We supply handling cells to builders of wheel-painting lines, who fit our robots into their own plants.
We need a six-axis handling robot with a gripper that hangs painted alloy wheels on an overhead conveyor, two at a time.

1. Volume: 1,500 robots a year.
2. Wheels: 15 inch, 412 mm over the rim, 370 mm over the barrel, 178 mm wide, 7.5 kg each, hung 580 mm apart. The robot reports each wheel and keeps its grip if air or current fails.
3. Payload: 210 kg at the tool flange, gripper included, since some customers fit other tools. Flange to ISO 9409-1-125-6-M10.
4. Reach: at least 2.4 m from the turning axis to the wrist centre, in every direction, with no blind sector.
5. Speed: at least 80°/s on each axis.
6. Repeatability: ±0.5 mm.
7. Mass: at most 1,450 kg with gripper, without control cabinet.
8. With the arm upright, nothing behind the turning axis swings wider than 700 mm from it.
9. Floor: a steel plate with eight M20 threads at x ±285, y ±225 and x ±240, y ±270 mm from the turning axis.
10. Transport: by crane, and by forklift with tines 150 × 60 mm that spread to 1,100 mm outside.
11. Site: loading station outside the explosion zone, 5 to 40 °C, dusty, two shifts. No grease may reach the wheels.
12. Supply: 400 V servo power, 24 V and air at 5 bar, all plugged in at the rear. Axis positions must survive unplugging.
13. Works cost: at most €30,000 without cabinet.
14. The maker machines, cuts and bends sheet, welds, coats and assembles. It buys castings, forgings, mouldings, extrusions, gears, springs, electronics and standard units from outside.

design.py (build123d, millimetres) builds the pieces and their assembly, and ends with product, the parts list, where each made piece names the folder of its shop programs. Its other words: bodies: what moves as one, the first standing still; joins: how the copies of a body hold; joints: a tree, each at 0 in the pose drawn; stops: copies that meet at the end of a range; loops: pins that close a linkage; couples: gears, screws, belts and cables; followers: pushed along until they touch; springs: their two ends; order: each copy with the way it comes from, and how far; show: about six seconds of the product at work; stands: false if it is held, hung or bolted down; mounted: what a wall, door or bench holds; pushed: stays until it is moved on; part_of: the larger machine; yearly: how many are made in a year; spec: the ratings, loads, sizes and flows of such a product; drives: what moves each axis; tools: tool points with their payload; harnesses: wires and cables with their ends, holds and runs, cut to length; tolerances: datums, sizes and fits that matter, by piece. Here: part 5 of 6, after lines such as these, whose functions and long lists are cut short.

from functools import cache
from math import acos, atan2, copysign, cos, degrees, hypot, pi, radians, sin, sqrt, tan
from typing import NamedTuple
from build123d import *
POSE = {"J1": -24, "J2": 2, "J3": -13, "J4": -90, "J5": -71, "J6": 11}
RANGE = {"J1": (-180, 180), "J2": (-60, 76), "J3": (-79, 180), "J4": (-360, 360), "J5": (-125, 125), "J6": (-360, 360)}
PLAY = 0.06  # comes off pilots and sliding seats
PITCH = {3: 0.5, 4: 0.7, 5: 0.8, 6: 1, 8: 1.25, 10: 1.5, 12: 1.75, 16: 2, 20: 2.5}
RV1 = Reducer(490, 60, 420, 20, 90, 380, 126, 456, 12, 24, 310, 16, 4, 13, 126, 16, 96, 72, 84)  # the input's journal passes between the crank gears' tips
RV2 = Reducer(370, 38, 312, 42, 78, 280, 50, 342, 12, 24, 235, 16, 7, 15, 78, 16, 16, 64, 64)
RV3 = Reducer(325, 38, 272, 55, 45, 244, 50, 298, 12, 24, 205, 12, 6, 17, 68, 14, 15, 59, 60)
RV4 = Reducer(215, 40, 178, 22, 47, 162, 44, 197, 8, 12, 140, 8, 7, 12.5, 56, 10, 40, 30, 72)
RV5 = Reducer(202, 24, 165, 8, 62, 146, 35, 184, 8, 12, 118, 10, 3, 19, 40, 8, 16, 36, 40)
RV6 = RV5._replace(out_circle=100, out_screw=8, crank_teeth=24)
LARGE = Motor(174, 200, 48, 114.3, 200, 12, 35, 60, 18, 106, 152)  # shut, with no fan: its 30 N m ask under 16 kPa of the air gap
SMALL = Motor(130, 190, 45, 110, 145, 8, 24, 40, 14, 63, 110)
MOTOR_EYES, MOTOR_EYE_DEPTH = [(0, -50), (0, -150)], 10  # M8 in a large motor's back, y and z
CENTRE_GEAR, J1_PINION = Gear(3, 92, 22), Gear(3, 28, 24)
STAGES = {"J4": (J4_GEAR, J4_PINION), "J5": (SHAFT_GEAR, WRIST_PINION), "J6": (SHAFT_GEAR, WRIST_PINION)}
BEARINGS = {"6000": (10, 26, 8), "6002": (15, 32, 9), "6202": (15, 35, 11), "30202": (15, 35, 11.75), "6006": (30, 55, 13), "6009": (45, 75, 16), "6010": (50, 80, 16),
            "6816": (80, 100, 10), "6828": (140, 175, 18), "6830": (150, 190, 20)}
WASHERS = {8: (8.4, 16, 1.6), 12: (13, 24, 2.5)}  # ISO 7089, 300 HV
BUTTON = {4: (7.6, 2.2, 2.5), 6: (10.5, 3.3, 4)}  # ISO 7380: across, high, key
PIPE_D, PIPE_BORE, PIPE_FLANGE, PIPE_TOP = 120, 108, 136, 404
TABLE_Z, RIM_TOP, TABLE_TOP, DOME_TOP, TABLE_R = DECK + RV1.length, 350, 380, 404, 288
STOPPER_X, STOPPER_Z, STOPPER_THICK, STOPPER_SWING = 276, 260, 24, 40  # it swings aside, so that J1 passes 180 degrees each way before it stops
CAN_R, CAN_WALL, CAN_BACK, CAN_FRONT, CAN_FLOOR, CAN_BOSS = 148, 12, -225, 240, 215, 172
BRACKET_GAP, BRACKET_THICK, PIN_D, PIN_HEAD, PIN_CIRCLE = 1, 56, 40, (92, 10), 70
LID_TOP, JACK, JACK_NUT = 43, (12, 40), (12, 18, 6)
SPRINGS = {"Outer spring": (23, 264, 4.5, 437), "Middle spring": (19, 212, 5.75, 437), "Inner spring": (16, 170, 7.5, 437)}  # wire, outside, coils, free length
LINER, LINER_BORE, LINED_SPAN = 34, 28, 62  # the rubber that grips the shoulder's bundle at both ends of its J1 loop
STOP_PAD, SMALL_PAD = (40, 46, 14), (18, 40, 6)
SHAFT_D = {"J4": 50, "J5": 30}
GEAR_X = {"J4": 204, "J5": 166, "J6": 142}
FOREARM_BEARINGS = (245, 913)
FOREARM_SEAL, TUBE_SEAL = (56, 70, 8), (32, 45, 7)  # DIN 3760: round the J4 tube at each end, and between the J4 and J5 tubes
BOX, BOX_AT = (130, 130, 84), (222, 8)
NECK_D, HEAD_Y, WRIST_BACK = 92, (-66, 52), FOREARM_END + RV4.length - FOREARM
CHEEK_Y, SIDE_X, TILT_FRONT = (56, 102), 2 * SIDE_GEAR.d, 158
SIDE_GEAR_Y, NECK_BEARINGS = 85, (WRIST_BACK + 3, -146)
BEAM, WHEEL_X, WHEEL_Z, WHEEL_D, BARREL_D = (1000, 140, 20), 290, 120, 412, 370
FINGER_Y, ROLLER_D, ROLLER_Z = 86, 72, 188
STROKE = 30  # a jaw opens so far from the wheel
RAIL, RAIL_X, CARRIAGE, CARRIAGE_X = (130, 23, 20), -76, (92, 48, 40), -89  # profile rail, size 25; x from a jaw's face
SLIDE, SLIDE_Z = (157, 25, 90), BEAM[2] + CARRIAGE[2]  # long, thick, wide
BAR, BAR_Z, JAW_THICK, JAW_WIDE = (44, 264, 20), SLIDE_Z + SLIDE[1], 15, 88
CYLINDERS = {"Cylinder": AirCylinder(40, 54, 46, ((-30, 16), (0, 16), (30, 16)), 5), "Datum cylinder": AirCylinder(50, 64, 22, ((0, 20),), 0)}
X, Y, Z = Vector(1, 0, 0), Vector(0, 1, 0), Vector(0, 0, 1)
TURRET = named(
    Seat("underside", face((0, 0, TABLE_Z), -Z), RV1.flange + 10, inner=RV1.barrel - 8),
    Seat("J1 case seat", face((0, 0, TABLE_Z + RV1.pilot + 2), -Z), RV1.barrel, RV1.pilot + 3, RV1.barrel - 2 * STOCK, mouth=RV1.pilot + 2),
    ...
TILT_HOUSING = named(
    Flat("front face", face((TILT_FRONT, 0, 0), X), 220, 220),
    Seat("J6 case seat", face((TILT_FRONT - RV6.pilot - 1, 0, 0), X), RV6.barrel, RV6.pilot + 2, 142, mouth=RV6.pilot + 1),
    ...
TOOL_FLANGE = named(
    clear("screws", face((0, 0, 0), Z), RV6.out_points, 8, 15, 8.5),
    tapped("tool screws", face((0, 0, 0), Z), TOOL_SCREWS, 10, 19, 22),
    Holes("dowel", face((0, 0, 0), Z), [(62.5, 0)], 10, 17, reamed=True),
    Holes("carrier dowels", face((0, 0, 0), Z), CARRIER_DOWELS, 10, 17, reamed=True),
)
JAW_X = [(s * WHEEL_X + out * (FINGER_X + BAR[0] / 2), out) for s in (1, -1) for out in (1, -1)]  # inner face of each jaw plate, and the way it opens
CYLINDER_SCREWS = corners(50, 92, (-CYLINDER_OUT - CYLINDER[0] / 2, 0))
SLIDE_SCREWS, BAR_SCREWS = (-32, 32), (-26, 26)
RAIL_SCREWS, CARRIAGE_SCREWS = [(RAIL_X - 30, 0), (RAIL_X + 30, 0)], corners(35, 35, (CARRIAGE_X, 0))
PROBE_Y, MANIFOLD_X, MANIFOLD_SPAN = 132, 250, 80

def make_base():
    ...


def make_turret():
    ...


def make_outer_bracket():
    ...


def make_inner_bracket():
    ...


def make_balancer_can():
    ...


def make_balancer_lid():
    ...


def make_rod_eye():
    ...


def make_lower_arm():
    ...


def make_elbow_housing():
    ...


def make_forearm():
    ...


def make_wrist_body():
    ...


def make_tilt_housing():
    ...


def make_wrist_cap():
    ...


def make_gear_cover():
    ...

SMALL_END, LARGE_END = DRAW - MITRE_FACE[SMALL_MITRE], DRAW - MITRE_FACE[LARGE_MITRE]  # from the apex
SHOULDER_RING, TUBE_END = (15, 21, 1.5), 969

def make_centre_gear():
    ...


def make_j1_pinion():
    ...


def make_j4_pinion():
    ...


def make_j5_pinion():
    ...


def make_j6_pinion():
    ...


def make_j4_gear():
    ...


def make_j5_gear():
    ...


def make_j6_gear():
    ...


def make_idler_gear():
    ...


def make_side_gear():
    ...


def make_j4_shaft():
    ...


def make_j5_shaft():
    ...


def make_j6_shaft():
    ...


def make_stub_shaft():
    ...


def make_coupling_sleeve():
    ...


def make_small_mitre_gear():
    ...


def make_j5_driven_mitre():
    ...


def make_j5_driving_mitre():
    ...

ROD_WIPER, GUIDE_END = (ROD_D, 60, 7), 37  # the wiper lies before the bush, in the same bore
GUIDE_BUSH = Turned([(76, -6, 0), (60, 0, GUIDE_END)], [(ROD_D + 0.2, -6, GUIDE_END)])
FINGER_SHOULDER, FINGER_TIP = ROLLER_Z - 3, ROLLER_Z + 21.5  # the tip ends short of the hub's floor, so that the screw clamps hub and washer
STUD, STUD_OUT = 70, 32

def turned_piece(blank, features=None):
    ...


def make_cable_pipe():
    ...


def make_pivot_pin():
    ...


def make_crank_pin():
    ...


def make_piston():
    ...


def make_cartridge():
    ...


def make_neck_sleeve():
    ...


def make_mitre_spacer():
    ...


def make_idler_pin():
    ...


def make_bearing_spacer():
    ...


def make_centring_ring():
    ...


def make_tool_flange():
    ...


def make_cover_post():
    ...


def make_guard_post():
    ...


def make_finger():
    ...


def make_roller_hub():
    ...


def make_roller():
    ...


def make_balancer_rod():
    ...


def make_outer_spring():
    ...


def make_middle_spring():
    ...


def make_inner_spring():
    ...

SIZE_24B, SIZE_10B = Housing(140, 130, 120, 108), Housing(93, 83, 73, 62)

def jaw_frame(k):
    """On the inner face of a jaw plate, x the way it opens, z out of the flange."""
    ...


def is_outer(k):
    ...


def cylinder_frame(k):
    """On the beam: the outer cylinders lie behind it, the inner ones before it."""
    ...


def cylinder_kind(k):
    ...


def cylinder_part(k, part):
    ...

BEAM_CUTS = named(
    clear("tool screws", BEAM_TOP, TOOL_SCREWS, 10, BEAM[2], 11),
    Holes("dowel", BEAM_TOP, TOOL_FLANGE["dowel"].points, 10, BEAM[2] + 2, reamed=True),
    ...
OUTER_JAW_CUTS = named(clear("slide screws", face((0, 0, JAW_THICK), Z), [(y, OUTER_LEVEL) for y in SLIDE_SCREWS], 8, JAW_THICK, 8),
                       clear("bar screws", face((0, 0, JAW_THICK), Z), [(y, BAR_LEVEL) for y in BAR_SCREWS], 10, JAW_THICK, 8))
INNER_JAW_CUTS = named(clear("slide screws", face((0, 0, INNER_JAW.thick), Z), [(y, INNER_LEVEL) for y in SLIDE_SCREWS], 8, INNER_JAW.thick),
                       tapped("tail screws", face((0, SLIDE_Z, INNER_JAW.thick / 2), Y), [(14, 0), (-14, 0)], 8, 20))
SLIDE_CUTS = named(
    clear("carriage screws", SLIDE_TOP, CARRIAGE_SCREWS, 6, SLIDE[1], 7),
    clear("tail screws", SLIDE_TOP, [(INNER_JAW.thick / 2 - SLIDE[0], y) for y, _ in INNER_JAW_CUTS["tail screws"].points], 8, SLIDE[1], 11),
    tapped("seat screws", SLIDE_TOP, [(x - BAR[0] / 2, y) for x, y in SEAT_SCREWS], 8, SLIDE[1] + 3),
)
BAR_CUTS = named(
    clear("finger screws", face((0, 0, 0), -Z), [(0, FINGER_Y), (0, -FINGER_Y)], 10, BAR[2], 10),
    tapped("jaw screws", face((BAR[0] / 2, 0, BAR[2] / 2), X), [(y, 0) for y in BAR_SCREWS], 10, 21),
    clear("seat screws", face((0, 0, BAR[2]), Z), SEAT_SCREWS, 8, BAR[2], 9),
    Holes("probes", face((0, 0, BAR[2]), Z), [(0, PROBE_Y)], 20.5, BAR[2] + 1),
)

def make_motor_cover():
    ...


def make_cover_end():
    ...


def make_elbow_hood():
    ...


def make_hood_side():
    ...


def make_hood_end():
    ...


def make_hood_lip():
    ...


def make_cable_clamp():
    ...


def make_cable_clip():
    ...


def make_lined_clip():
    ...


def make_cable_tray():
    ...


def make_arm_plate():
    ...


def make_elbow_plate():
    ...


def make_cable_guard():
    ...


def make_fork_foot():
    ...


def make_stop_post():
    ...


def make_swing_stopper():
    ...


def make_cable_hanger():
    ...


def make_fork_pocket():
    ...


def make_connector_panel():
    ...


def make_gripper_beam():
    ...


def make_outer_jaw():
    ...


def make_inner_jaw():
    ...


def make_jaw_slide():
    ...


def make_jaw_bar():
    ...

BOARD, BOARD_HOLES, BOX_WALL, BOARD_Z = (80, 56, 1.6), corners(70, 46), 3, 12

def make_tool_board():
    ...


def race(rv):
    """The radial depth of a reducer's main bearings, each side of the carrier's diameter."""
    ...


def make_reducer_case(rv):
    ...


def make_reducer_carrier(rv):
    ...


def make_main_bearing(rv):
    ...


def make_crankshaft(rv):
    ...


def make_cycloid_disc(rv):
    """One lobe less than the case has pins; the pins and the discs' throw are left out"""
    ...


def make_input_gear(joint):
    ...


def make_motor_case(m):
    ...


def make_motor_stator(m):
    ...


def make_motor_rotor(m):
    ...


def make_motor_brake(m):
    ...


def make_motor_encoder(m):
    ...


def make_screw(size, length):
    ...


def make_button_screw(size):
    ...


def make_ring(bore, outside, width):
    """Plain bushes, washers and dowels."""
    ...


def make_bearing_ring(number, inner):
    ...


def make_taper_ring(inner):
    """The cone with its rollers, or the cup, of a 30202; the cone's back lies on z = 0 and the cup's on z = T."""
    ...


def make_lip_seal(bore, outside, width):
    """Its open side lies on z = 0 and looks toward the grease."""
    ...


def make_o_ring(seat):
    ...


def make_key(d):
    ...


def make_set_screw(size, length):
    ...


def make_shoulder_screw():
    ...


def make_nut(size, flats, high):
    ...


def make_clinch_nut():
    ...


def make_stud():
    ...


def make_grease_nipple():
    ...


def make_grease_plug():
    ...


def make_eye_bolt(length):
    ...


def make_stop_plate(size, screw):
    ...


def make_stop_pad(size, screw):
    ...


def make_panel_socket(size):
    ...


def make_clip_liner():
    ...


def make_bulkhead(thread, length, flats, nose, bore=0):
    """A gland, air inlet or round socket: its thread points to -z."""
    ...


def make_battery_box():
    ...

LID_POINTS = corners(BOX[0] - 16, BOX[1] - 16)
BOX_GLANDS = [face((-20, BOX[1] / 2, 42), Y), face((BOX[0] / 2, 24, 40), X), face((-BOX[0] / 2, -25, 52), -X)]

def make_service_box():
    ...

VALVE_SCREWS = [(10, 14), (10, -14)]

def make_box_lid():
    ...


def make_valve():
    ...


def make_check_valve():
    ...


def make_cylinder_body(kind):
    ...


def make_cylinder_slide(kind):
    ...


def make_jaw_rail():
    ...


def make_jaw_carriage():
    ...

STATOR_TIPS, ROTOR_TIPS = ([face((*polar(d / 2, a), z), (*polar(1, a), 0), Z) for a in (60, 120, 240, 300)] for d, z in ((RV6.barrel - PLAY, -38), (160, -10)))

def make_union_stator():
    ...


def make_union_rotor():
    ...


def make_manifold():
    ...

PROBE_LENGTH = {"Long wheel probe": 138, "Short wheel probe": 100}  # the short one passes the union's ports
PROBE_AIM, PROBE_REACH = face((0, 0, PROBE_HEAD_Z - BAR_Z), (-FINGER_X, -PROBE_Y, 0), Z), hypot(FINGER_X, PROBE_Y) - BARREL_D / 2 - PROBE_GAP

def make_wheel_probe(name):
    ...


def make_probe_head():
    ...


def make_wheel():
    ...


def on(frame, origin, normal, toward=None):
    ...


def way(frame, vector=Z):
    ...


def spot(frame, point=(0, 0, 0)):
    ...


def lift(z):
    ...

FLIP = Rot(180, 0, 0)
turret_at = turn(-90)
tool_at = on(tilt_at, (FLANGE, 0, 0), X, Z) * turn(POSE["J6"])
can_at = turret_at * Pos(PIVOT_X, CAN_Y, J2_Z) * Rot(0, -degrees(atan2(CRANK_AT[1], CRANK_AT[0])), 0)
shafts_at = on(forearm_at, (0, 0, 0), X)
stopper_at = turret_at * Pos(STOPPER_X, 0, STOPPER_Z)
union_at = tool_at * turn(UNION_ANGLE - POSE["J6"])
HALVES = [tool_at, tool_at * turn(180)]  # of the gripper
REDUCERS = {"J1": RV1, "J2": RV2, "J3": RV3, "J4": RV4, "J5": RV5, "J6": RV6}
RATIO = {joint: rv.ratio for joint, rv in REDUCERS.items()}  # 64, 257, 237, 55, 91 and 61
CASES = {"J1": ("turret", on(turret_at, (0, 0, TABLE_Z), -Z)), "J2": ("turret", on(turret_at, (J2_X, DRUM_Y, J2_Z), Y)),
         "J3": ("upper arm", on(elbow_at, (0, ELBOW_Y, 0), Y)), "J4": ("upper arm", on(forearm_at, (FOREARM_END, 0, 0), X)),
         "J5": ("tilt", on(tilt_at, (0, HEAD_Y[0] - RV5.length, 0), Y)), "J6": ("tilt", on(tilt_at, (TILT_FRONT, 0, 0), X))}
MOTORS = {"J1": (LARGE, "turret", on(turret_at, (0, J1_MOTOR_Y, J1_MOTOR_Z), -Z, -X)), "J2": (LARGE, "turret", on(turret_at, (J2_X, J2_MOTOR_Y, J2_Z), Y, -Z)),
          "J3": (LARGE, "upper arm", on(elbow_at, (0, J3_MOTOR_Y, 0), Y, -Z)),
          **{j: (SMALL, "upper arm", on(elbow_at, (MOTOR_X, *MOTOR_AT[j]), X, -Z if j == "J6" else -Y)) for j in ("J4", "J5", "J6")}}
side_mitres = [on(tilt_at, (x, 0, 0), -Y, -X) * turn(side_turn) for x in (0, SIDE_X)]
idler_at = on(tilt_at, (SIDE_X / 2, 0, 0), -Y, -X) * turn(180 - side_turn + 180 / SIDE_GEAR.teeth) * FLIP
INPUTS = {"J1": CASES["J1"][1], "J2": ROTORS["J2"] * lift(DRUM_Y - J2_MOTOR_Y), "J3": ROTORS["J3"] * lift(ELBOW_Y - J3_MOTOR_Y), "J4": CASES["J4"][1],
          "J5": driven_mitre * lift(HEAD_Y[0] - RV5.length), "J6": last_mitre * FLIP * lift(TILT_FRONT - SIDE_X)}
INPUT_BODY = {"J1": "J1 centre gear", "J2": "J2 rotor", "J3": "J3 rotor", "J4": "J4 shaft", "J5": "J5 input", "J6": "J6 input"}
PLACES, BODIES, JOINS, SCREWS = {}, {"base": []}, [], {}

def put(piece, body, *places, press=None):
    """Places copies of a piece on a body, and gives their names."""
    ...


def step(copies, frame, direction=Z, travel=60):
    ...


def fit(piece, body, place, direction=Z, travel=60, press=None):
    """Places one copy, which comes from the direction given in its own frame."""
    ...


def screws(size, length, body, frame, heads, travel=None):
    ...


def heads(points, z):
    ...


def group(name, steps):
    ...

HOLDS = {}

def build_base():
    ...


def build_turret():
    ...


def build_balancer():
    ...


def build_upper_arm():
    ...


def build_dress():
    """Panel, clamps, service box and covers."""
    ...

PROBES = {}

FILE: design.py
def build_gripper():
    union = put("Union stator", "tilt", union_at) + put("Union rotor", "flange", tool_at)
    set_screws = [fit("Set screw", body, frame * tip.location * lift(20), Z, 25) for body, frame, tips in (("tilt", union_at, STATOR_TIPS), ("flange", tool_at, ROTOR_TIPS)) for tip in tips]
    steps = [fit("Gripper beam", "flange", tool_at), fit("Centring ring", "flange", tool_at, -Z, 20, ["Gripper beam-1"])]
    for half in HALVES:
        block = half * Pos(MANIFOLD_X, 0, 0) * FLIP
        steps += [fit("Manifold", "flange", block), screws(6, 45, "flange", block, heads([(0, MANIFOLD_SPAN / 2), (0, -MANIFOLD_SPAN / 2)], 32))]
    later, opened = [], {}
    for k, (_, out) in enumerate(JAW_X):
        jaw, frame, cylinder = f"jaw {k + 1}", tool_at * jaw_frame(k), tool_at * cylinder_frame(k)
        plate, bar = on(frame, (0, 0, 0), X), frame * Pos(-BAR[0] / 2, 0, BAR_Z)
        slide, fingers = frame * lift(SLIDE_Z), [frame * Pos(-BAR[0] / 2, y, 0) for y in (FINGER_Y, -FINGER_Y)]
        kind = cylinder_kind(k)
        steps += [fit("Jaw rail", "flange", frame * lift(BEAM[2])), screws(6, 25, "flange", frame, heads(RAIL_SCREWS, BEAM[2] + RAIL[2] - 9)),
                  fit("Jaw carriage", jaw, frame * lift(BEAM[2]), -X, 105)]
        hubs, rollers = put("Roller hub", jaw, *[f * lift(ROLLER_Z) for f in fingers]), put("Roller", jaw, *[f * lift(ROLLER_Z) for f in fingers])
        JOINS.extend([roller, hub, "press"] for roller, hub in zip(rollers, hubs))
        parts = [step(put(f"{kind} body", "flange", cylinder) + put(f"{kind} check valve", "flange", cylinder, press=[cylinder_part(k, "body")]) + put(f"{kind} slide", jaw, cylinder), cylinder)]
        carried = [fit("Jaw slide", jaw, slide), screws(6, 25, jaw, slide, SLIDE_CUTS["carriage screws"].heads())]
        if is_outer(k):
            parts += [fit("Outer jaw", jaw, plate), screws(8, 16, jaw, plate, OUTER_JAW_CUTS["slide screws"].heads())]
            coupled = screws(10, 25, jaw, plate, OUTER_JAW_CUTS["bar screws"].heads())
        else:
            tail = plate * lift(-SLIDE[0])
            parts += [fit("Inner jaw", jaw, tail), screws(8, 30, jaw, tail, INNER_JAW_CUTS["slide screws"].heads())]
            coupled = screws(8, 30, jaw, slide, SLIDE_CUTS["tail screws"].heads())
        hand = [fit("Jaw bar", jaw, bar)]
        if out > 0:
            probe = "Long wheel probe" if is_outer(k) else "Short wheel probe"
            PROBES[probe] = bar * Pos(0, PROBE_Y, 0)
            hand += [fit(probe, jaw, PROBES[probe], -Z, 140), fit("Nut M20", jaw, PROBES[probe] * lift(BAR[2]), Z, 120), fit("Probe head", jaw, PROBES[probe] * PROBE_AIM.location, Z, 30)]
        hand += [step(put("Finger", jaw, *fingers), frame), screws(10, 25, jaw, bar, BAR_CUTS["finger screws"].heads()),
                 step(put("Roller washer", jaw, *[f * lift(FINGER_SHOULDER) for f in fingers]), frame),
                 *[s for hub, roller in zip(hubs, rollers) for s in (group(roller.lower(), [step([hub], frame), step([roller], frame, -Z)]), step([f"@{roller.lower()}"], frame))],
                 screws(8, 16, jaw, Location(), [f * lift(ROLLER_Z + 26) for f in fingers])]
        later += [group(f"cylinder {k + 1}", parts), step([f"@cylinder {k + 1}"], cylinder, Z, 180),
                  screws(8, CYLINDERS[kind].high + 6, "flange", cylinder, heads(CYLINDER_SCREWS, CYLINDERS[kind].high - 9)), *carried,
                  group(f"fingers {k + 1}", hand), step([f"@fingers {k + 1}"], frame, Z, 200), screws(8, 30, jaw, bar, BAR_CUTS["seat screws"].heads()), coupled]
        opened |= {name: way(frame, (STROKE, 0, 0)) for name in BODIES[jaw]}
    wheels = put("Wheel", "flange", *[tool_at * Pos(s * WHEEL_X, 0, WHEEL_Z) for s in (1, -1)])
    return [step(union, tool_at, Z, 80), *set_screws, fit("Dowel", "flange", tool_at * Pos(62.5, 0, -10), Z, 20, ["Tool flange-1"]), group("beam", steps), step(["@beam"], tool_at),
            screws(10, 20, "flange", tool_at, BEAM_CUTS["tool screws"].heads()), *later, step(wheels, tool_at, Z, 150) | {"aside": opened}]


ORDER = [*build_base(), *build_turret(), *build_balancer(), *build_upper_arm(), *build_dress(), *build_gripper()]


def copies(piece, shape):
    return [place * shape for place in PLACES[piece]]


def reducer_seal(rv):
    return make_lip_seal(rv.carrier - PLAY, rv.carrier + 2 * race(rv), 8)


if __name__ == "__main__":
    assembly = Compound(children=[
        *copies("Base", make_base()),  # Base
        *copies("Turret", make_turret()),  # Turret
        *copies("Swing stopper", make_swing_stopper()),  # Swing stopper
        *copies("Stop post", make_stop_post()),  # Stop post
        *copies("Outer bracket", make_outer_bracket()),  # Outer bracket
        *copies("Inner bracket", make_inner_bracket()),  # Inner bracket
        *copies("Balancer can", make_balancer_can()),  # Balancer can
        *copies("Rod eye", make_rod_eye()),  # Rod eye
        *copies("Lower arm", make_lower_arm()),  # Lower arm
        *copies("Wrist body", make_wrist_body()),  # Wrist body
        *copies("Balancer lid", make_balancer_lid()),  # Balancer lid
        *copies("Elbow housing", make_elbow_housing()),  # Elbow housing
        *copies("Forearm", make_forearm()),  # Forearm
        *copies("Tilt housing", make_tilt_housing()),  # Tilt housing
        *copies("Wrist cap", make_wrist_cap()),  # Wrist cap
        *copies("Gear cover", make_gear_cover()),  # Gear cover
        *copies("Centre gear", make_centre_gear()),  # Centre gear
        *copies("J1 pinion", make_j1_pinion()),  # J1 pinion
        *copies("J4 pinion", make_j4_pinion()),  # J4 pinion
        *copies("J5 pinion", make_j5_pinion()),  # J5 pinion
        *copies("J6 pinion", make_j6_pinion()),  # J6 pinion
        *copies("J4 gear", make_j4_gear()),  # J4 gear
        *copies("J5 gear", make_j5_gear()),  # J5 gear
        *copies("J6 gear", make_j6_gear()),  # J6 gear
        *copies("Idler gear", make_idler_gear()),  # Idler gear
        *copies("Side gear", make_side_gear()),  # Side gear
        *copies("Small mitre gear", make_small_mitre_gear()),  # Small mitre gear
        *copies("J5 driven mitre", make_j5_driven_mitre()),  # J5 driven mitre
        *copies("J5 driving mitre", make_j5_driving_mitre()),  # J5 driving mitre
        *copies("J4 shaft", make_j4_shaft()),  # J4 shaft
        *copies("J5 shaft", make_j5_shaft()),  # J5 shaft
        *copies("J6 shaft", make_j6_shaft()),  # J6 shaft
        *copies("Stub shaft", make_stub_shaft()),  # Stub shaft
        *copies("Coupling sleeve", make_coupling_sleeve()),  # Coupling sleeve
        *copies("Cable pipe", make_cable_pipe()),  # Cable pipe
        *copies("Piston", make_piston()),  # Piston
        *copies("Cartridge", make_cartridge()),  # Cartridge
        *copies("Neck sleeve", make_neck_sleeve()),  # Neck sleeve
        *copies("Mitre spacer", make_mitre_spacer()),  # Mitre spacer
        *copies("Bearing spacer", make_bearing_spacer()),  # Bearing spacer
        *copies("Idler pin", make_idler_pin()),  # Idler pin
        *copies("Pivot pin", make_pivot_pin()),  # Pivot pin
        *copies("Crank pin", make_crank_pin()),  # Crank pin
        *copies("Tool flange", make_tool_flange()),  # Tool flange
        *copies("Centring ring", make_centring_ring()),  # Centring ring
        *copies("Balancer rod", make_balancer_rod()),  # Balancer rod
        *copies("Outer spring", make_outer_spring()),  # Outer spring
        *copies("Middle spring", make_middle_spring()),  # Middle spring
        *copies("Inner spring", make_inner_spring()),  # Inner spring
        *copies("Guide bush", turned_piece(GUIDE_BUSH)),  # Guide bush
        *copies("Motor cover", make_motor_cover()),  # Motor cover
        *copies("Cover end", make_cover_end()),  # Cover end
        *copies("Elbow hood", make_elbow_hood()),  # Elbow hood
        *copies("Hood side", make_hood_side()),  # Hood side
        *copies("Hood end", make_hood_end()),  # Hood end
        *copies("Hood lip", make_hood_lip()),  # Hood lip
        *copies("Cable clamp", make_cable_clamp()),  # Cable clamp
        *copies("Cable guard", make_cable_guard()),  # Cable guard
        *copies("Cable clip", make_cable_clip()),  # Cable clip
        *copies("Lined clip", make_lined_clip()),  # Lined clip
        *copies("Cable tray", make_cable_tray()),  # Cable tray
        *copies("Cable hanger", make_cable_hanger()),  # Cable hanger
        *copies("Connector panel", make_connector_panel()),  # Connector panel
        *copies("Arm plate", make_arm_plate()),  # Arm plate
        *copies("Elbow plate", make_elbow_plate()),  # Elbow plate
        *copies("Fork foot", make_fork_foot()),  # Fork foot
        *copies("Fork pocket", make_fork_pocket()),  # Fork pocket
        *copies("Cover post", make_cover_post()),  # Cover post
        *copies("Guard post", make_guard_post()),  # Guard post
        *copies("Gripper beam", make_gripper_beam()),  # Gripper beam
        *copies("Outer jaw", make_outer_jaw()),  # Outer jaw
        *copies("Inner jaw", make_inner_jaw()),  # Inner jaw
        *copies("Jaw slide", make_jaw_slide()),  # Jaw slide
        *copies("Jaw bar", make_jaw_bar()),  # Jaw bar
        *copies("Roller hub", make_roller_hub()),  # Roller hub
        *copies("Finger", make_finger()),  # Finger
        *copies("Roller", make_roller()),  # Roller
        *copies("Tool board", make_tool_board()),  # Tool board
        *copies("Bearing 6002 inner", make_bearing_ring("6002", True)),  # Bearing 6002 inner
        *copies("Bearing 6002 outer", make_bearing_ring("6002", False)),  # Bearing 6002 outer
        *copies("Bearing 6202 inner", make_bearing_ring("6202", True)),  # Bearing 6202 inner
        *copies("Bearing 6202 outer", make_bearing_ring("6202", False)),  # Bearing 6202 outer
        *copies("Bearing 6000 inner", make_bearing_ring("6000", True)),  # Bearing 6000 inner
        *copies("Bearing 6000 outer", make_bearing_ring("6000", False)),  # Bearing 6000 outer
        *copies("Bearing 30202 inner", make_taper_ring(True)),  # Bearing 30202 inner
        *copies("Bearing 30202 outer", make_taper_ring(False)),  # Bearing 30202 outer
        *copies("Bearing 6006 inner", make_bearing_ring("6006", True)),  # Bearing 6006 inner
        *copies("Bearing 6006 outer", make_bearing_ring("6006", False)),  # Bearing 6006 outer
        *copies("Bearing 6009 inner", make_bearing_ring("6009", True)),  # Bearing 6009 inner
        *copies("Bearing 6009 outer", make_bearing_ring("6009", False)),  # Bearing 6009 outer
        *copies("Bearing 6010 inner", make_bearing_ring("6010", True)),  # Bearing 6010 inner
        *copies("Bearing 6010 outer", make_bearing_ring("6010", False)),  # Bearing 6010 outer
        *copies("Bearing 6816 inner", make_bearing_ring("6816", True)),  # Bearing 6816 inner
        *copies("Bearing 6816 outer", make_bearing_ring("6816", False)),  # Bearing 6816 outer
        *copies("Bearing 6830 inner", make_bearing_ring("6830", True)),  # Bearing 6830 inner
        *copies("Bearing 6830 outer", make_bearing_ring("6830", False)),  # Bearing 6830 outer
        *copies("J1 reducer carrier", make_reducer_carrier(RV1)),  # J1 reducer carrier
        *copies("J1 main bearing", make_main_bearing(RV1)),  # J1 main bearing
        *copies("J1 crankshaft", make_crankshaft(RV1)),  # J1 crankshaft
        *copies("J1 cycloid disc", make_cycloid_disc(RV1)),  # J1 cycloid disc
        *copies("J1 input gear", make_input_gear("J1")),  # J1 input gear
        *copies("J1 input bearing inner", make_bearing_ring("6828", True)),  # J1 input bearing inner
        *copies("J1 input bearing outer", make_bearing_ring("6828", False)),  # J1 input bearing outer
        *copies("J1 lip seal", reducer_seal(RV1)),  # J1 lip seal
        *copies("J1 case O-ring", make_o_ring(RV1.barrel)),  # J1 case O-ring
        *copies("J1 reducer case", make_reducer_case(RV1)),  # J1 reducer case
        *copies("J2 reducer carrier", make_reducer_carrier(RV2)),  # J2 reducer carrier
        *copies("J2 main bearing", make_main_bearing(RV2)),  # J2 main bearing
        *copies("J2 crankshaft", make_crankshaft(RV2)),  # J2 crankshaft
        *copies("J2 cycloid disc", make_cycloid_disc(RV2)),  # J2 cycloid disc
        *copies("J2 input gear", make_input_gear("J2")),  # J2 input gear
        *copies("J2 lip seal", reducer_seal(RV2)),  # J2 lip seal
        *copies("J2 case O-ring", make_o_ring(RV2.barrel)),  # J2 case O-ring
        *copies("J2 reducer case", make_reducer_case(RV2)),  # J2 reducer case
        *copies("J3 reducer carrier", make_reducer_carrier(RV3)),  # J3 reducer carrier
        *copies("J3 main bearing", make_main_bearing(RV3)),  # J3 main bearing
        *copies("J3 crankshaft", make_crankshaft(RV3)),  # J3 crankshaft
        *copies("J3 cycloid disc", make_cycloid_disc(RV3)),  # J3 cycloid disc
        *copies("J3 input gear", make_input_gear("J3")),  # J3 input gear
        *copies("J3 lip seal", reducer_seal(RV3)),  # J3 lip seal
        *copies("J3 case O-ring", make_o_ring(RV3.barrel)),  # J3 case O-ring
        *copies("J3 reducer case", make_reducer_case(RV3)),  # J3 reducer case
        *copies("J4 reducer carrier", make_reducer_carrier(RV4)),  # J4 reducer carrier
        *copies("J4 main bearing", make_main_bearing(RV4)),  # J4 main bearing
        *copies("J4 crankshaft", make_crankshaft(RV4)),  # J4 crankshaft
        *copies("J4 cycloid disc", make_cycloid_disc(RV4)),  # J4 cycloid disc
        *copies("J4 input gear", make_input_gear("J4")),  # J4 input gear
        *copies("J4 lip seal", reducer_seal(RV4)),  # J4 lip seal
        *copies("J4 case O-ring", make_o_ring(RV4.barrel)),  # J4 case O-ring
        *copies("J4 reducer case", make_reducer_case(RV4)),  # J4 reducer case
        *copies("J5 reducer carrier", make_reducer_carrier(RV5)),  # J5 reducer carrier
        *copies("J5 main bearing", make_main_bearing(RV5)),  # J5 main bearing
        *copies("J5 crankshaft", make_crankshaft(RV5)),  # J5 crankshaft
        *copies("J5 cycloid disc", make_cycloid_disc(RV5)),  # J5 cycloid disc
        *copies("J5 input gear", make_input_gear("J5")),  # J5 input gear
        *copies("J5 lip seal", reducer_seal(RV5)),  # J5 lip seal
        *copies("J5 case O-ring", make_o_ring(RV5.barrel)),  # J5 case O-ring
        *copies("J5 reducer case", make_reducer_case(RV5)),  # J5 reducer case
        *copies("J5 input bearing inner", make_taper_ring(True)),  # J5 input bearing inner
        *copies("J5 input bearing outer", make_taper_ring(False)),  # J5 input bearing outer
        *copies("J6 reducer carrier", make_reducer_carrier(RV6)),  # J6 reducer carrier
        *copies("J6 main bearing", make_main_bearing(RV6)),  # J6 main bearing
        *copies("J6 crankshaft", make_crankshaft(RV6)),  # J6 crankshaft
        *copies("J6 cycloid disc", make_cycloid_disc(RV6)),  # J6 cycloid disc
        *copies("J6 input gear", make_input_gear("J6")),  # J6 input gear
        *copies("J6 lip seal", reducer_seal(RV6)),  # J6 lip seal
        *copies("J6 case O-ring", make_o_ring(RV6.barrel)),  # J6 case O-ring
        *copies("J6 reducer case", make_reducer_case(RV6)),  # J6 reducer case
        *copies("J6 input bearing inner", make_taper_ring(True)),  # J6 input bearing inner
        *copies("J6 input bearing outer", make_taper_ring(False)),  # J6 input bearing outer
        *copies("Large motor case", make_motor_case(LARGE)),  # Large motor case
        *copies("Large motor stator", make_motor_stator(LARGE)),  # Large motor stator
        *copies("Large motor rotor", make_motor_rotor(LARGE)),  # Large motor rotor
        *copies("Large motor brake", make_motor_brake(LARGE)),  # Large motor brake
        *copies("Large motor encoder", make_motor_encoder(LARGE)),  # Large motor encoder
        *copies("Large shaft washer", make_ring(9, LARGE.shaft + 8, 4)),  # Large shaft washer
        *copies("Large motor O-ring", make_o_ring(LARGE.pilot)),  # Large motor O-ring
        *copies("Small motor case", make_motor_case(SMALL)),  # Small motor case
        *copies("Small motor stator", make_motor_stator(SMALL)),  # Small motor stator
        *copies("Small motor rotor", make_motor_rotor(SMALL)),  # Small motor rotor
        *copies("Small motor brake", make_motor_brake(SMALL)),  # Small motor brake
        *copies("Small motor encoder", make_motor_encoder(SMALL)),  # Small motor encoder
        *copies("Small shaft washer", make_ring(9, SMALL.shaft + 8, 4)),  # Small shaft washer
        *copies("Small motor O-ring", make_o_ring(SMALL.pilot)),  # Small motor O-ring
        *copies("Rod stud", make_stud()),  # Rod stud
        *copies("Dowel", make_ring(0, 10, 24)),  # Dowel
        *copies("Bracket dowel", make_ring(0, 16, 32)),  # Bracket dowel
        *copies("Cover dowel", make_ring(0, 6, 16)),  # Cover dowel
        *copies("Clinch nut", make_clinch_nut()),  # Clinch nut
        *copies("Key", make_key(SHAFT_D["J5"])),  # Key
        *copies("J4 key", make_key(SHAFT_D["J4"])),  # J4 key
        *copies("End washer", make_ring(6.6, 22, 2)),  # End washer
        *copies("Thrust washer", make_ring(20, 35, 2.75)),  # Thrust washer
        *copies("Needle bush", make_ring(25, 32, 12)),  # Needle bush
        *copies("Set screw", make_set_screw(6, 20)),  # Set screw
        *copies("Jack screw", make_set_screw(*JACK)),  # Jack screw
        *copies("Jack nut", make_nut(*JACK_NUT)),  # Jack nut
        *copies("Shoulder screw", make_shoulder_screw()),  # Shoulder screw
        *copies("Nut M16", make_nut(16, 22, 6)),  # Nut M16
        *copies("Nut M20", make_nut(20, 26, 6)),  # Nut M20
        *copies("Eye bolt", make_eye_bolt(55)),  # Eye bolt
        *copies("Lifting eye", make_eye_bolt(30)),  # Lifting eye
        *copies("Grease nipple", make_grease_nipple()),  # Grease nipple
        *copies("Grease plug", make_grease_plug()),  # Grease plug
        *copies("Sealing washer", make_ring(6.7, 11, 1)),  # Sealing washer
        *copies("Roller washer", make_ring(17.5, 56, 5)),  # Roller washer
        *copies("Support ring", make_ring(60, 74.9, 3)),  # Support ring
        *copies("Stop pad", make_stop_pad(STOP_PAD, 6)),  # Stop pad
        *copies("Stop plate", make_stop_plate(STOP_PAD, 6)),  # Stop plate
        *copies("Small stop pad", make_stop_pad(SMALL_PAD, 4)),  # Small stop pad
        *copies("Small stop plate", make_stop_plate(SMALL_PAD, 4)),  # Small stop plate
        *copies("Button screw M4", make_button_screw(4)),  # Button screw M4
        *copies("Button screw M6", make_button_screw(6)),  # Button screw M6
        *copies("Washer M8", make_ring(*WASHERS[8])),  # Washer M8
        *copies("Washer M12", make_ring(*WASHERS[12])),  # Washer M12

        *copies("Shoulder ring", make_ring(*SHOULDER_RING)),  # Shoulder ring
        *copies("Forearm seal", make_lip_seal(*FOREARM_SEAL)),  # Forearm seal
        *copies("Tube seal", make_lip_seal(*TUBE_SEAL)),  # Tube seal
        *copies("Pipe seal", make_lip_seal(PIPE_D, 150, 12)),  # Pipe seal
        *copies("Tilt seal", make_lip_seal(80, 95, 8)),  # Tilt seal
        *copies("Rod wiper", make_lip_seal(*ROD_WIPER)),  # Rod wiper
        *copies("Pivot bush", make_ring(PIN_D, 46, 25)),  # Pivot bush
        *copies("Eye bush", make_ring(PIN_D, 46, 50)),  # Eye bush
        *copies("Power socket", make_panel_socket(SIZE_24B)),  # Power socket
        *copies("Panel socket", make_panel_socket(SIZE_10B)),  # Panel socket
        *copies("Clip liner", make_clip_liner()),  # Clip liner
        *copies("Battery box", make_battery_box()),  # Battery box
        *copies("D cell", make_ring(0, 34.2, 61.5)),  # D cell
        *copies("Air fitting", make_bulkhead(16, 14, 24, 22, 8)),  # Air fitting
        *copies("Tool socket", make_bulkhead(20, 38, 30, 16)),  # Tool socket
        *copies("Cable gland", make_bulkhead(20, 8, 27, 24, 6.5)),  # Cable gland
        *copies("Service box", make_service_box()),  # Service box
        *copies("Box lid", make_box_lid()),  # Box lid
        *copies("Gripper valve", make_valve()),  # Gripper valve
        *copies("Union stator", make_union_stator()),  # Union stator
        *copies("Union rotor", make_union_rotor()),  # Union rotor
        *copies("Manifold", make_manifold()),  # Manifold
        *copies("Cylinder body", make_cylinder_body("Cylinder")),  # Cylinder body
        *copies("Cylinder slide", make_cylinder_slide("Cylinder")),  # Cylinder slide
        *copies("Cylinder check valve", make_check_valve()),  # Cylinder check valve
        *copies("Datum cylinder body", make_cylinder_body("Datum cylinder")),  # Datum cylinder body
        *copies("Datum cylinder slide", make_cylinder_slide("Datum cylinder")),  # Datum cylinder slide
        *copies("Datum cylinder check valve", make_check_valve()),  # Datum cylinder check valve
        *copies("Jaw rail", make_jaw_rail()),  # Jaw rail
        *copies("Jaw carriage", make_jaw_carriage()),  # Jaw carriage
        *copies("Long wheel probe", make_wheel_probe("Long wheel probe")),  # Long wheel probe
        *copies("Short wheel probe", make_wheel_probe("Short wheel probe")),  # Short wheel probe
        *copies("Probe head", make_probe_head()),  # Probe head
        *copies("Wheel", make_wheel()),  # Wheel
        *copies("Screw M3x8", make_screw(3, 8)),  # Screw M3x8
        *copies("Screw M4x8", make_screw(4, 8)),  # Screw M4x8
        *copies("Screw M4x20", make_screw(4, 20)),  # Screw M4x20
        *copies("Screw M4x30", make_screw(4, 30)),  # Screw M4x30
        *copies("Screw M5x16", make_screw(5, 16)),  # Screw M5x16
        *copies("Screw M6x8", make_screw(6, 8)),  # Screw M6x8
        *copies("Screw M6x10", make_screw(6, 10)),  # Screw M6x10
        *copies("Screw M6x12", make_screw(6, 12)),  # Screw M6x12
        *copies("Screw M6x16", make_screw(6, 16)),  # Screw M6x16
        *copies("Screw M6x20", make_screw(6, 20)),  # Screw M6x20
        *copies("Screw M6x25", make_screw(6, 25)),  # Screw M6x25
        *copies("Screw M6x30", make_screw(6, 30)),  # Screw M6x30
        *copies("Screw M6x35", make_screw(6, 35)),  # Screw M6x35
        *copies("Screw M6x40", make_screw(6, 40)),  # Screw M6x40
        *copies("Screw M6x45", make_screw(6, 45)),  # Screw M6x45
        *copies("Screw M8x16", make_screw(8, 16)),  # Screw M8x16
        *copies("Screw M8x20", make_screw(8, 20)),  # Screw M8x20
        *copies("Screw M8x30", make_screw(8, 30)),  # Screw M8x30
        *copies("Screw M8x35", make_screw(8, 35)),  # Screw M8x35
        *copies("Screw M8x45", make_screw(8, 45)),  # Screw M8x45
        *copies("Screw M8x50", make_screw(8, 50)),  # Screw M8x50
        *copies("Screw M8x60", make_screw(8, 60)),  # Screw M8x60
        *copies("Screw M8x70", make_screw(8, 70)),  # Screw M8x70
        *copies("Screw M10x20", make_screw(10, 20)),  # Screw M10x20
        *copies("Screw M10x25", make_screw(10, 25)),  # Screw M10x25
        *copies("Screw M10x85", make_screw(10, 85)),  # Screw M10x85
        *copies("Screw M12x35", make_screw(12, 35)),  # Screw M12x35
        *copies("Screw M12x45", make_screw(12, 45)),  # Screw M12x45
        *copies("Screw M12x50", make_screw(12, 50)),  # Screw M12x50
        *copies("Screw M12x60", make_screw(12, 60)),  # Screw M12x60
        *copies("Screw M12x65", make_screw(12, 65)),  # Screw M12x65
        *copies("Screw M12x110", make_screw(12, 110)),  # Screw M12x110
        *copies("Screw M16x50", make_screw(16, 50)),  # Screw M16x50
        *copies("Screw M16x65", make_screw(16, 65)),  # Screw M16x65
        *copies("Screw M16x130", make_screw(16, 130)),  # Screw M16x130
        *copies("Screw M20x60", make_screw(20, 60)),  # Screw M20x60
    ])

# ---------------------------------------------------------------- Pieces
YELLOW, BLACK, GREY = "#e8c410 paint", "#1c1d1f paint", "#a9adb0 paint"
IRON, ALLOY, BAR_ALLOY, CASE_STEEL = "ductile iron", "aluminium A356", "aluminium 6061-T6", "case-hardening steel 16MnCr5"
MADE = [
    (IRON, BLACK, ["Base"]),
    (IRON, YELLOW, ["Turret", "Outer bracket", "Inner bracket", "Balancer can", "Rod eye", "Lower arm", "Wrist body"]),
    (ALLOY, YELLOW, ["Balancer lid", "Elbow housing", "Forearm", "Tilt housing", "Wrist cap", "Gear cover"]),  # the foundry ages them to T6
    (CASE_STEEL, "steel", ["Centre gear", "J1 pinion", "J4 pinion", "J5 pinion", "J6 pinion", "J4 gear", "J5 gear", "J6 gear", "Idler gear", "Side gear",
                           "Small mitre gear", "J5 driven mitre", "J5 driving mitre", "Coupling sleeve", "Idler pin"]),
    ("steel C45", "steel", ["J4 shaft", "J5 shaft", "J6 shaft", "Stub shaft", "Cable pipe", "Piston", "Cartridge", "Neck sleeve", "Mitre spacer", "Bearing spacer"]),
    ("steel C45", "blackened steel", ["Pivot pin", "Crank pin", "Tool flange", "Centring ring"]),
    ("hardened shaft steel", "steel", ["Balancer rod"]),
    ("spring steel", "blackened steel", list(SPRINGS)),
    ("steel DC01", YELLOW, ["Motor cover", "Cover end", "Elbow hood", "Hood side", "Hood end", "Hood lip", "Cable clamp", "Cable guard"]),
    ("steel DC01", "zinc steel", ["Cable clip", "Lined clip", "Cable hanger", "Cable tray", "Connector panel"]),
    ("mild steel S235", YELLOW, ["Arm plate", "Elbow plate"]),
    ("mild steel S235", BLACK, ["Fork pocket"]),
    ("structural steel S355", BLACK, ["Fork foot", "Stop post"]),  # a foot bears 190 MPa at its screws in a jolt of 2 g
    ("structural steel S355", YELLOW, ["Swing stopper"]),
    (BAR_ALLOY, "aluminium", ["Cover post", "Guard post", "Gripper beam", "Outer jaw", "Inner jaw", "Jaw slide", "Jaw bar", "Roller hub"]),
    ("stainless steel 303", "stainless steel", ["Finger"]),
    ("acetal (POM)", "#a01424 plastic", ["Roller"]),
    ("FR4", "green", ["Tool board"]),
]


def bought(name, finish, material="steel", **more):
    return {"bought": name, "finish": finish, "material": material, **more}


def thread(size, start, end, male=False, pitch=None):
    return {"male": male, "d": size, "pitch": pitch or PITCH[size], "from": list(start), "to": list(end)}


def threads(size, points, start, end):
    return [thread(size, (*p, start), (*p, end)) for p in points]


def stem(size, length, pitch=None):
    return [thread(size, (0, 0, 0), (0, 0, -length), True, pitch)]


PIECES = {name: {"folder": name.lower().replace(" ", "_"), "material": material, "finish": finish} for material, finish, names in MADE for name in names}
# Screws are class 12.9, tightened to torque with threadlocker. The faces of forearm, wrist cap, gear cover and carriers get liquid gasket
PIECES |= {name: {"bought": f"ISO4762 M{size}x{length}", "finish": "blackened steel"} for name, (size, length) in SCREWS.items()}
for number, (bore, outside, width) in BEARINGS.items():
    kind = f"taper roller bearing {number}" if number == "30202" else f"ball bearing {number}-2RS"
    PIECES |= {name: bought(f"{kind}, {bore} x {outside} x {width}", "steel") for name in (f"Bearing {number} inner", f"Bearing {number} outer") if name in PLACES}

REDUCER_TORQUE = {"J1": 3900, "J2": 6200, "J3": 4900, "J4": 1370, "J5": 1370, "J6": 1000}  # N m rated; frames built to the robot maker's drawing
for joint, rv in REDUCERS.items():
    unit = f"cycloidal reducer, frame {rv.flange}, {REDUCER_TORQUE[joint]} N m, {RATIO[joint]}:1, with main bearings and seals"
    PIECES |= {f"{joint} {part}": bought(unit, "steel") for part in ("reducer carrier", "main bearing", "crankshaft", "cycloid disc", "input gear")}
    PIECES |= {f"{joint} {part}": bought(unit, "black rubber", "rubber NBR") for part in ("lip seal", "case O-ring")}
    PIECES[f"{joint} reducer case"] = bought(unit, "blackened steel", **({"threads": threads(rv.case_screw, rv.case_points, 0, 32)} if rv is RV1 else {}))
    if rv in (RV1, RV5, RV6):
        PIECES |= {f"{joint} input bearing {which}": bought(unit, "steel") for which in ("inner", "outer")}
    if rv not in (RV1, RV5):
        PIECES[f"{joint} reducer carrier"]["threads"] = threads(rv.out_screw, rv.out_points, rv.length, rv.length - 2 * rv.out_screw)
for joint, nose, deep in (("J5", RV5.length - HEAD_Y[0] - LARGE_END, -12), ("J6", SIDE_X - TILT_FRONT + SMALL_END, 12)):
    PIECES[f"{joint} input gear"]["threads"] = threads(6, [(0, 0)], nose, nose + deep)

for size, m, unit, grams in (("Large", LARGE, "AC servo motor 400 V, 30 N m at 21 A, peak 75 N m, to 4000 rpm, with 90 V brake and absolute encoder", (6500, 10000, 8400, 3600, 700)),
                             ("Small", SMALL, "AC servo motor 400 V, 12 N m at 8.5 A, peak 30 N m, to 4000 rpm, with 90 V brake and absolute encoder", (3200, 5400, 3200, 1800, 500))):
    for part, finish, weight in zip(("case", "stator", "rotor", "brake", "encoder"), (BLACK, "copper", "steel", "zinc steel", "#b81c22 plastic"), grams):
        PIECES[f"{size} motor {part}"] = bought(unit, finish, {"case": "aluminium", "encoder": "PBT-GF30"}.get(part, "steel"), grams=weight)
    PIECES[f"{size} motor rotor"]["threads"] = threads(8, [(0, 0)], m.shaft_length, m.shaft_length - 20)
    PIECES[f"{size} shaft washer"] = bought(f"shaft end washer 9 x {m.shaft + 8} x 4", "blackened steel")
    PIECES[f"{size} motor O-ring"] = bought(unit, "black rubber", "rubber NBR")
PIECES["Large motor case"]["threads"] = [thread(8, (-LARGE.square / 2, y, z), (MOTOR_EYE_DEPTH - LARGE.square / 2, y, z)) for y, z in MOTOR_EYES]

for kind, (bore, high, _, rods, reserve) in CYLINDERS.items():
    unit = f"air cylinder with end plate{' and guide rods' * (len(rods) > 1)}, bore {bore}, stroke {STROKE + reserve}, 10 bar, with piloted check valve for the closing side in its head"
    PIECES[f"{kind} check valve"] = bought(unit, "brass", "brass")
    PIECES[f"{kind} body"] = bought(unit, "aluminium", "aluminium", grams=1150 if bore == 40 else 1450)
    PIECES[f"{kind} slide"] = bought(unit, "steel", grams=800, threads=[thread(8, (0, y, high / 2), (-12, y, high / 2)) for y in SLIDE_SCREWS])

ENCLOSURE, BATTERY = "die-cast enclosure 130 x 130 x 96, IP65, supplied drilled", "encoder battery box with screw lid, 0.5 A fuse, six pairs of spring terminals and four 1.5 V D cells"
UNION = "through-bore rotary union with slip ring, 2 air ways 10 bar, 4 poles 24 V"
PIECES |= {
    "Rod stud": bought(f"stud DIN 976 M20 x {STUD}, class 10.9", "blackened steel", threads=stem(20, STUD)),  # set in the rod with retaining compound; the eye is tightened to 450 N m
    "Set screw": {"bought": "ISO4026 M6x20", "finish": "blackened steel"},
    "Jack screw": {"bought": f"ISO4026 M{JACK[0]}x{JACK[1]}", "finish": "blackened steel"},
    "Jack nut": {"bought": f"ISO4035 M{JACK[0]}", "finish": "blackened steel"},
    "Shoulder screw": bought("shoulder screw ISO 7379, 25 x 25, M20, class 12.9", "blackened steel", threads=stem(20, 27)),
    # Dowels (m6), bushes (r6) and shaft seals come oversize for their press fits, and are drawn at nominal size
    "Dowel": {"bought": "ISO2338 10x24"},
    "Bracket dowel": {"bought": "ISO2338 16x32"},
    "Cover dowel": {"bought": "ISO2338 6x16"},
    "Clinch nut": {"bought": "CLINCH M6"},
    "Key": bought("parallel key DIN 6885-3 A 8 x 5 x 22", "steel"),
    "J4 key": bought("parallel key DIN 6885-3 A 14 x 6 x 25", "steel"),
    "End washer": bought("hardened washer 6.6 x 22 x 2", "blackened steel"),
    "Thrust washer": bought("bearing washer LS 2035, 20 x 35 x 2.75", "steel"),
    "Needle bush": bought("drawn cup needle bearing HK 2512, 25 x 32 x 12", "steel"),
    "Nut M16": bought("lock nut M16 x 1.5", "zinc steel", threads=[thread(16, (0, 0, 0), (0, 0, 6), pitch=1.5)]),
    "Nut M20": bought("lock nut M20 x 1.5", "zinc steel", threads=[thread(20, (0, 0, 0), (0, 0, 6), pitch=1.5)]),
    "Eye bolt": bought("eye bolt M20 x 55, long shank, eye as DIN 580", "blackened steel", threads=stem(20, 55)),
    "Lifting eye": bought("eye bolt DIN 580 M20 x 30", "blackened steel", threads=stem(20, 30)),
    "Grease nipple": bought("grease nipple DIN 71412 A M10 x 1.5", "zinc steel", threads=stem(10, 7)),
    "Grease plug": bought("hexagon socket plug M10 x 8, coated with thread sealant", "blackened steel", threads=stem(10, 8)),
    "Sealing washer": bought("bonded sealing washer M6, 6.7 x 11 x 1", "zinc steel"),
    "Roller washer": bought("washer ISO 7094, 17.5 x 56 x 5", "zinc steel"),
    "Support ring": bought("support washer DIN 988 S 60 x 75 x 3", "steel"),
    **{f"{kind} {part}": bought(f"rubber buffer {w} x {length} x {high}, bonded to a steel plate with two holes", *look)
       for kind, (w, length, high) in (("Stop", STOP_PAD), ("Small stop", SMALL_PAD)) for part, look in (("pad", ("black rubber", "rubber NBR")), ("plate", ("blackened steel",)))},
    **{f"Button screw M{size}": {"bought": f"ISO7380 M{size}x{2 * size}", "finish": "blackened steel"} for size in BUTTON},
    **{f"Washer M{size}": bought(f"hardened washer ISO 7089, 300 HV, {bore} x {outside} x {thick}", "blackened steel") for size, (bore, outside, thick) in WASHERS.items()},
    "Shoulder ring": bought("support washer DIN 988 S 15 x 21 x 1.5", "steel"),
    "Forearm seal": bought("radial shaft seal 56 x 70 x 8 NBR", "black rubber", "rubber NBR"),
    "Tube seal": bought("radial shaft seal 32 x 45 x 7 NBR", "black rubber", "rubber NBR"),
    "Pipe seal": bought("radial shaft seal 120 x 150 x 12 NBR", "black rubber", "rubber NBR"),
    "Tilt seal": bought("radial shaft seal 80 x 95 x 8 NBR", "black rubber", "rubber NBR"),
    "Rod wiper": bought("rod wiper 50 x 60 x 7 NBR", "black rubber", "rubber NBR"),
    "Guide bush": bought("flanged bronze bush with graphite plugs, 50 x 60 x 43, flange 76 x 6", "bronze", "bronze"),
    "Pivot bush": bought("bronze bush with graphite plugs, 40 x 46 x 25", "bronze", "bronze"),
    "Eye bush": bought("bronze bush with graphite plugs, 40 x 46 x 50", "bronze", "bronze"),
    "Power socket": bought("heavy-duty bulkhead socket, size 24B, earthed frame with six crimp modules: 3 x 4 poles 40 A 830 V, 2 x 6 poles 16 A 500 V, 12 poles 10 A 250 V", GREY, "aluminium", grams=480),
    "Panel socket": bought("heavy-duty bulkhead socket, size 10B, EMC housing, crimp insert 42 poles 10 A 250 V", GREY, "aluminium", grams=260),
    "Clip liner": bought(f"split rubber cable grommet, {LINER} square, bore {LINER_BORE}", "black rubber", "rubber NBR"),
    "Battery box": bought(BATTERY, "black plastic", "ABS", grams=130),
    "D cell": bought(BATTERY, "zinc steel", grams=140),
    "Air fitting": bought("bulkhead push-in air fitting M16 x 1.5 for 8 mm hose", "brass", "brass", threads=stem(16, 14, 1.5)),
    "Tool socket": bought("bulkhead socket, M17, 6 poles, 24 V", "blackened steel", "aluminium", threads=stem(20, 38, 1.5)),
    "Cable gland": bought("conduit gland M20 x 1.5", "dark grey plastic", "PA6", threads=stem(20, 8, 1.5)),
    "Service box": bought(ENCLOSURE, GREY, "aluminium", threads=[*threads(3, BOARD_HOLES, BOARD_Z, BOARD_Z - 8), *threads(4, LID_POINTS, BOX[2], BOX[2] - 14),
                                                               *[thread(20, p.origin, p.origin - p.z_dir * BOX_WALL, pitch=1.5) for p in BOX_GLANDS]]),
    "Box lid": bought("lid of the " + ENCLOSURE, GREY, "aluminium", threads=threads(4, VALVE_SCREWS, 12, 5)),
    "Gripper valve": bought("5/2 double solenoid air valve with inlet check valve and silencers, 24 V 1 W, 10 bar", "dark grey plastic", "aluminium", grams=190),
    "Union stator": bought(UNION, BLACK, "aluminium", grams=900, threads=[thread(6, tip.offset(19).origin, tip.origin) for tip in STATOR_TIPS]),
    "Union rotor": bought(UNION, BLACK, "aluminium", grams=800, threads=[thread(6, tip.offset(21).origin, tip.origin) for tip in ROTOR_TIPS]),
    "Manifold": bought("air manifold, 2 x 3 ports, with sensor distributor", "aluminium", "aluminium", grams=400),
    "Jaw rail": bought(f"profile rail, size 25, {RAIL[0]} long", "steel"),
    "Jaw carriage": bought("ball carriage for profile rail, size 25, static moment 560 N m", "steel", threads=threads(6, CARRIAGE_SCREWS, CARRIAGE[2], CARRIAGE[2] - 9)),
    "Probe head": bought("inductive head 18 mm for the wheel probe, 8 mm on aluminium, screw-in M8 x 1", "#77797c paint", "aluminium", threads=[thread(8, (0, 0, 7), (0, 0, -3), True, 1)]),
    **{name: bought(f"inductive wheel sensor with amplifier {length} long, 24 V PNP", "#77797c paint", "aluminium", grams=450,
                    threads=[thread(20, (0, 0, 0), (0, 0, 34), True, 1.5), thread(8, PROBE_AIM.offset(7).origin, PROBE_AIM.offset(-4).origin, pitch=1)])
       for name, length in PROBE_LENGTH.items()},
    "Wheel": bought("alloy wheel 15 x 6.5 J", "#3d3e42 paint", "aluminium", grams=7500, prop=True),
}


def true_to_pilot(holes):
    """A reducer's dowels lie true within the play of its pilot."""
    return [{"at": spot(inside), "position": PLAY} for inside in holes.heads(-5)]


TOLERANCES = {
    "Turret": {"datums": [[0, RV1.case_circle / 2, TABLE_Z], [0, RV1.barrel / 2, TABLE_Z + RV1.pilot / 2]], "features": true_to_pilot(TURRET["J1 dowels"])},
    "Tilt housing": {"features": true_to_pilot(TILT_HOUSING["J5 case dowels"])},
    "Tool flange": {"features": true_to_pilot(TOOL_FLANGE["carrier dowels"])},
}


# ---------------------------------------------------------------- Motion
def hinge(name, parent, child, frame, axis=Z):
    travel = {"range": [end - POSE[name] for end in RANGE[name]]} if name in RANGE else {}
    return {"name": name, "type": "hinge", "on": parent, "moves": child, "at": spot(frame), "axis": way(frame, axis), **travel}


def couple(follower, driver, ratio, *between, **more):
    return {"follows": follower, "drive": driver, "ratio": ratio, "between": list(between), **more}


def mitre_on(body):
    return next(name for name in BODIES[body] if name.startswith("Small mitre gear"))


def motor_part(joint, part):
    k = int(joint[1]) - 1
    return f"{'Large' if k < 3 else 'Small'} motor {part}-{k % 3 + 1}"


JAWS = [f"jaw {k + 1}" for k in range(4)]
JOINTS = [
    hinge("J1", "base", "turret", turret_at * lift(TABLE_Z)), hinge("J2", "turret", "lower arm", CASES["J2"][1]), hinge("J3", "lower arm", "upper arm", CASES["J3"][1], -Z),
    hinge("J4", "upper arm", "wrist", CASES["J4"][1]), hinge("J5", "wrist", "tilt", CASES["J5"][1], -Z), hinge("J6", "tilt", "flange", CASES["J6"][1]),
    *[hinge(f"{j} rotor", body, f"{j} rotor", place) for j, (_, body, place) in MOTORS.items()],
    *[hinge(name, parent, name, frame) for name, parent, frame in (
        ("J1 centre gear", "turret", turret_at * lift(372)), ("J4 shaft", "upper arm", shafts_at * lift(FOREARM_BEARINGS[0])),
        ("J5 shaft", "upper arm", shafts_at * lift(GEAR_X["J4"])), ("J6 shaft", "upper arm", shafts_at * lift(GEAR_X["J5"])),
        # The next two lie on the J5 axis and have their bearings in the wrist body; they are counted against the tilt housing
        ("J5 input", "tilt", INPUTS["J5"]), ("J6 side shaft 1", "tilt", side_mitres[0] * FLIP * lift(60)), ("J6 idler", "tilt", idler_at * lift(SIDE_GEAR_Y)),
        ("J6 side shaft 2", "tilt", side_mitres[1] * FLIP * lift(60)), ("J6 input", "tilt", INPUTS["J6"]))],
    hinge("balancer", "turret", "balancer", can_at, Y),
    hinge("J1 stopper", "turret", "J1 stopper", stopper_at * lift(STOPPER_THICK / 2)) | {"range": [-STOPPER_SWING, STOPPER_SWING]},
    {"name": "balancer rod", "type": "slide", "on": "balancer", "moves": "balancer rod", "at": spot(can_at, (CAN_FRONT, 0, 0)), "axis": way(can_at, X)},
    *[{"name": jaw, "type": "slide", "on": "flange", "moves": jaw, "at": spot(tool_at * jaw_frame(k), (CARRIAGE_X, 0, BEAM[2] + RAIL[2] / 2)), "axis": way(tool_at * jaw_frame(k), X), "range": [0, STROKE]}
      for k, jaw in enumerate(JAWS)],
]
# The two mitre pairs at the wrist centre are a differential: the controller adds J4 to the J5 motor, and J4 and J5 to the J6 motor.
COUPLES = [
    *[couple(INPUT_BODY[j], j, sign * RATIO[j], f"{j} input gear-1", f"{j} crankshaft-1", unit=True) for j, sign in zip(RATIO, (-1, 1, 1, 1, 1, 1))],
    couple("J1 rotor", "J1 centre gear", CENTRE_GEAR.teeth / J1_PINION.teeth, "J1 pinion-1", "Centre gear-1"),
    couple("J5 shaft", "J5 input", 1 / RATIO["J5"] - 1, "J5 driving mitre-1", "J5 driven mitre-1"),
    couple("J6 side shaft 2", "J6 input", -1, mitre_on("J6 side shaft 2"), mitre_on("J6 input")),
    couple("J6 idler", "J6 side shaft 2", -1, "Idler gear-1", "Side gear-2"),
    couple("J6 side shaft 1", "J6 idler", -1, "Side gear-1", "Idler gear-1"),
    couple("J6 shaft", "J6 side shaft 1", 1, mitre_on("J6 shaft"), mitre_on("J6 side shaft 1")),
    *[couple(f"{j} rotor", f"{j} shaft", -gear.teeth / pinion.teeth, f"{j} pinion-1", f"{j} gear-1") for j, (gear, pinion) in STAGES.items()],
]
# N m rated and peak, degrees a second: the motor through its gearing at 80%, or the reducer's limit where that is less.
# With 210 kg on the flange, the gripper included, J2 holds 6060 at most once the balancer's share is taken off, and J3 4300.
# With its centre 410 further out they hold 6900 and 5130 in the worst pose: over rated, so for part of a cycle only, and under half the peak.
RATINGS = {"J1": (3900, 9800, 95), "J2": (6100, 15000, 90), "J3": (4900, 12250, 95), "J4": (1370, 3000, 120), "J5": (1370, 3000, 120), "J6": (980, 2000, 190)}
DRIVES = [{"joint": j, "by": [motor_part(j, "stator"), motor_part(j, "rotor")], "rated": rated, "peak": peak, "speed": speed, "brake": True,
           **({"with": {"J5": "J4", "J6": "J5"}[j]} if j in ("J5", "J6") else {})} for j, (rated, peak, speed) in RATINGS.items()]
PULL = {"Cylinder": {"rated": 520, "peak": 630}, "Datum cylinder": {"rated": 820, "peak": 990}}  # N at 5 and 6 bar
DRIVES += [{"joint": jaw, "by": [cylinder_part(k, "body"), cylinder_part(k, "slide")], **PULL[cylinder_kind(k)], "speed": 200} for k, jaw in enumerate(JAWS)]


# ---------------------------------------------------------------- Wiring
# The cabinet is left out: all rails come from it, through the sockets of the base's panel. Only motors and brakes use the power socket.
#   400 V three-phase, one amplifier an axis, in each motor's power cable. Rated torque at 1.45 N m/A: J1 16 A on 4 mm2, J2 21 A and J3 18 A on 6 mm2,
#   J4 to J6 8.5 A on 1.5 mm2; the peaks, 2.5 times that, last under a second.
#   90 V DC, 0.4 A a brake: two more cores of each power cable. The stop chain cuts amplifiers and brakes, which then hold.
#   5 V, 0.3 A an encoder, with a serial pair, and a pair of its own to the four cells in the base, 6 V: each motor's encoder cable.
#   Its screen is earthed at the panel, through a drain wire beside the signal socket.
#   24 V, 0.7 A, two outputs and two inputs: tool cable, tool socket, tool board (fuse 0.5 A); on to the valve's coils and the wheel sensors.
#   Six spare 24 V cores for the user run from a socket of their own on the panel to the second socket of the elbow.
#   Earth: a core of each power cable to its motor's case, and a lead of its own from the power socket to the base.
#   Air, 5 bar: panel, valve, union, two manifolds, four cylinders. The valve keeps its place without power, and the check valve in each cylinder keeps the grip without air.
def end(copy, by, frame, leaves=None, **more):
    """An end that comes off along the frame's z. leaves: the way that the cable takes from an angled plug."""
    angled = {"exit": leaves, "row": list(Vector(way(frame)).cross(Vector(leaves)))} if leaves else {}
    return {"on": copy, "by": by, "at": spot(frame), "out": way(frame), "row": way(frame, X), **angled, **more}


def breakout(frame, at, along):
    return {"at": spot(frame, at), "along": way(frame, along)}


def led(frame, *points):
    return [spot(frame, p) for p in points]


def covered(cover, *via):
    return {"via": list(via), "cover": cover}


def held(*names):
    return {name: HOLDS[name] for name in names}
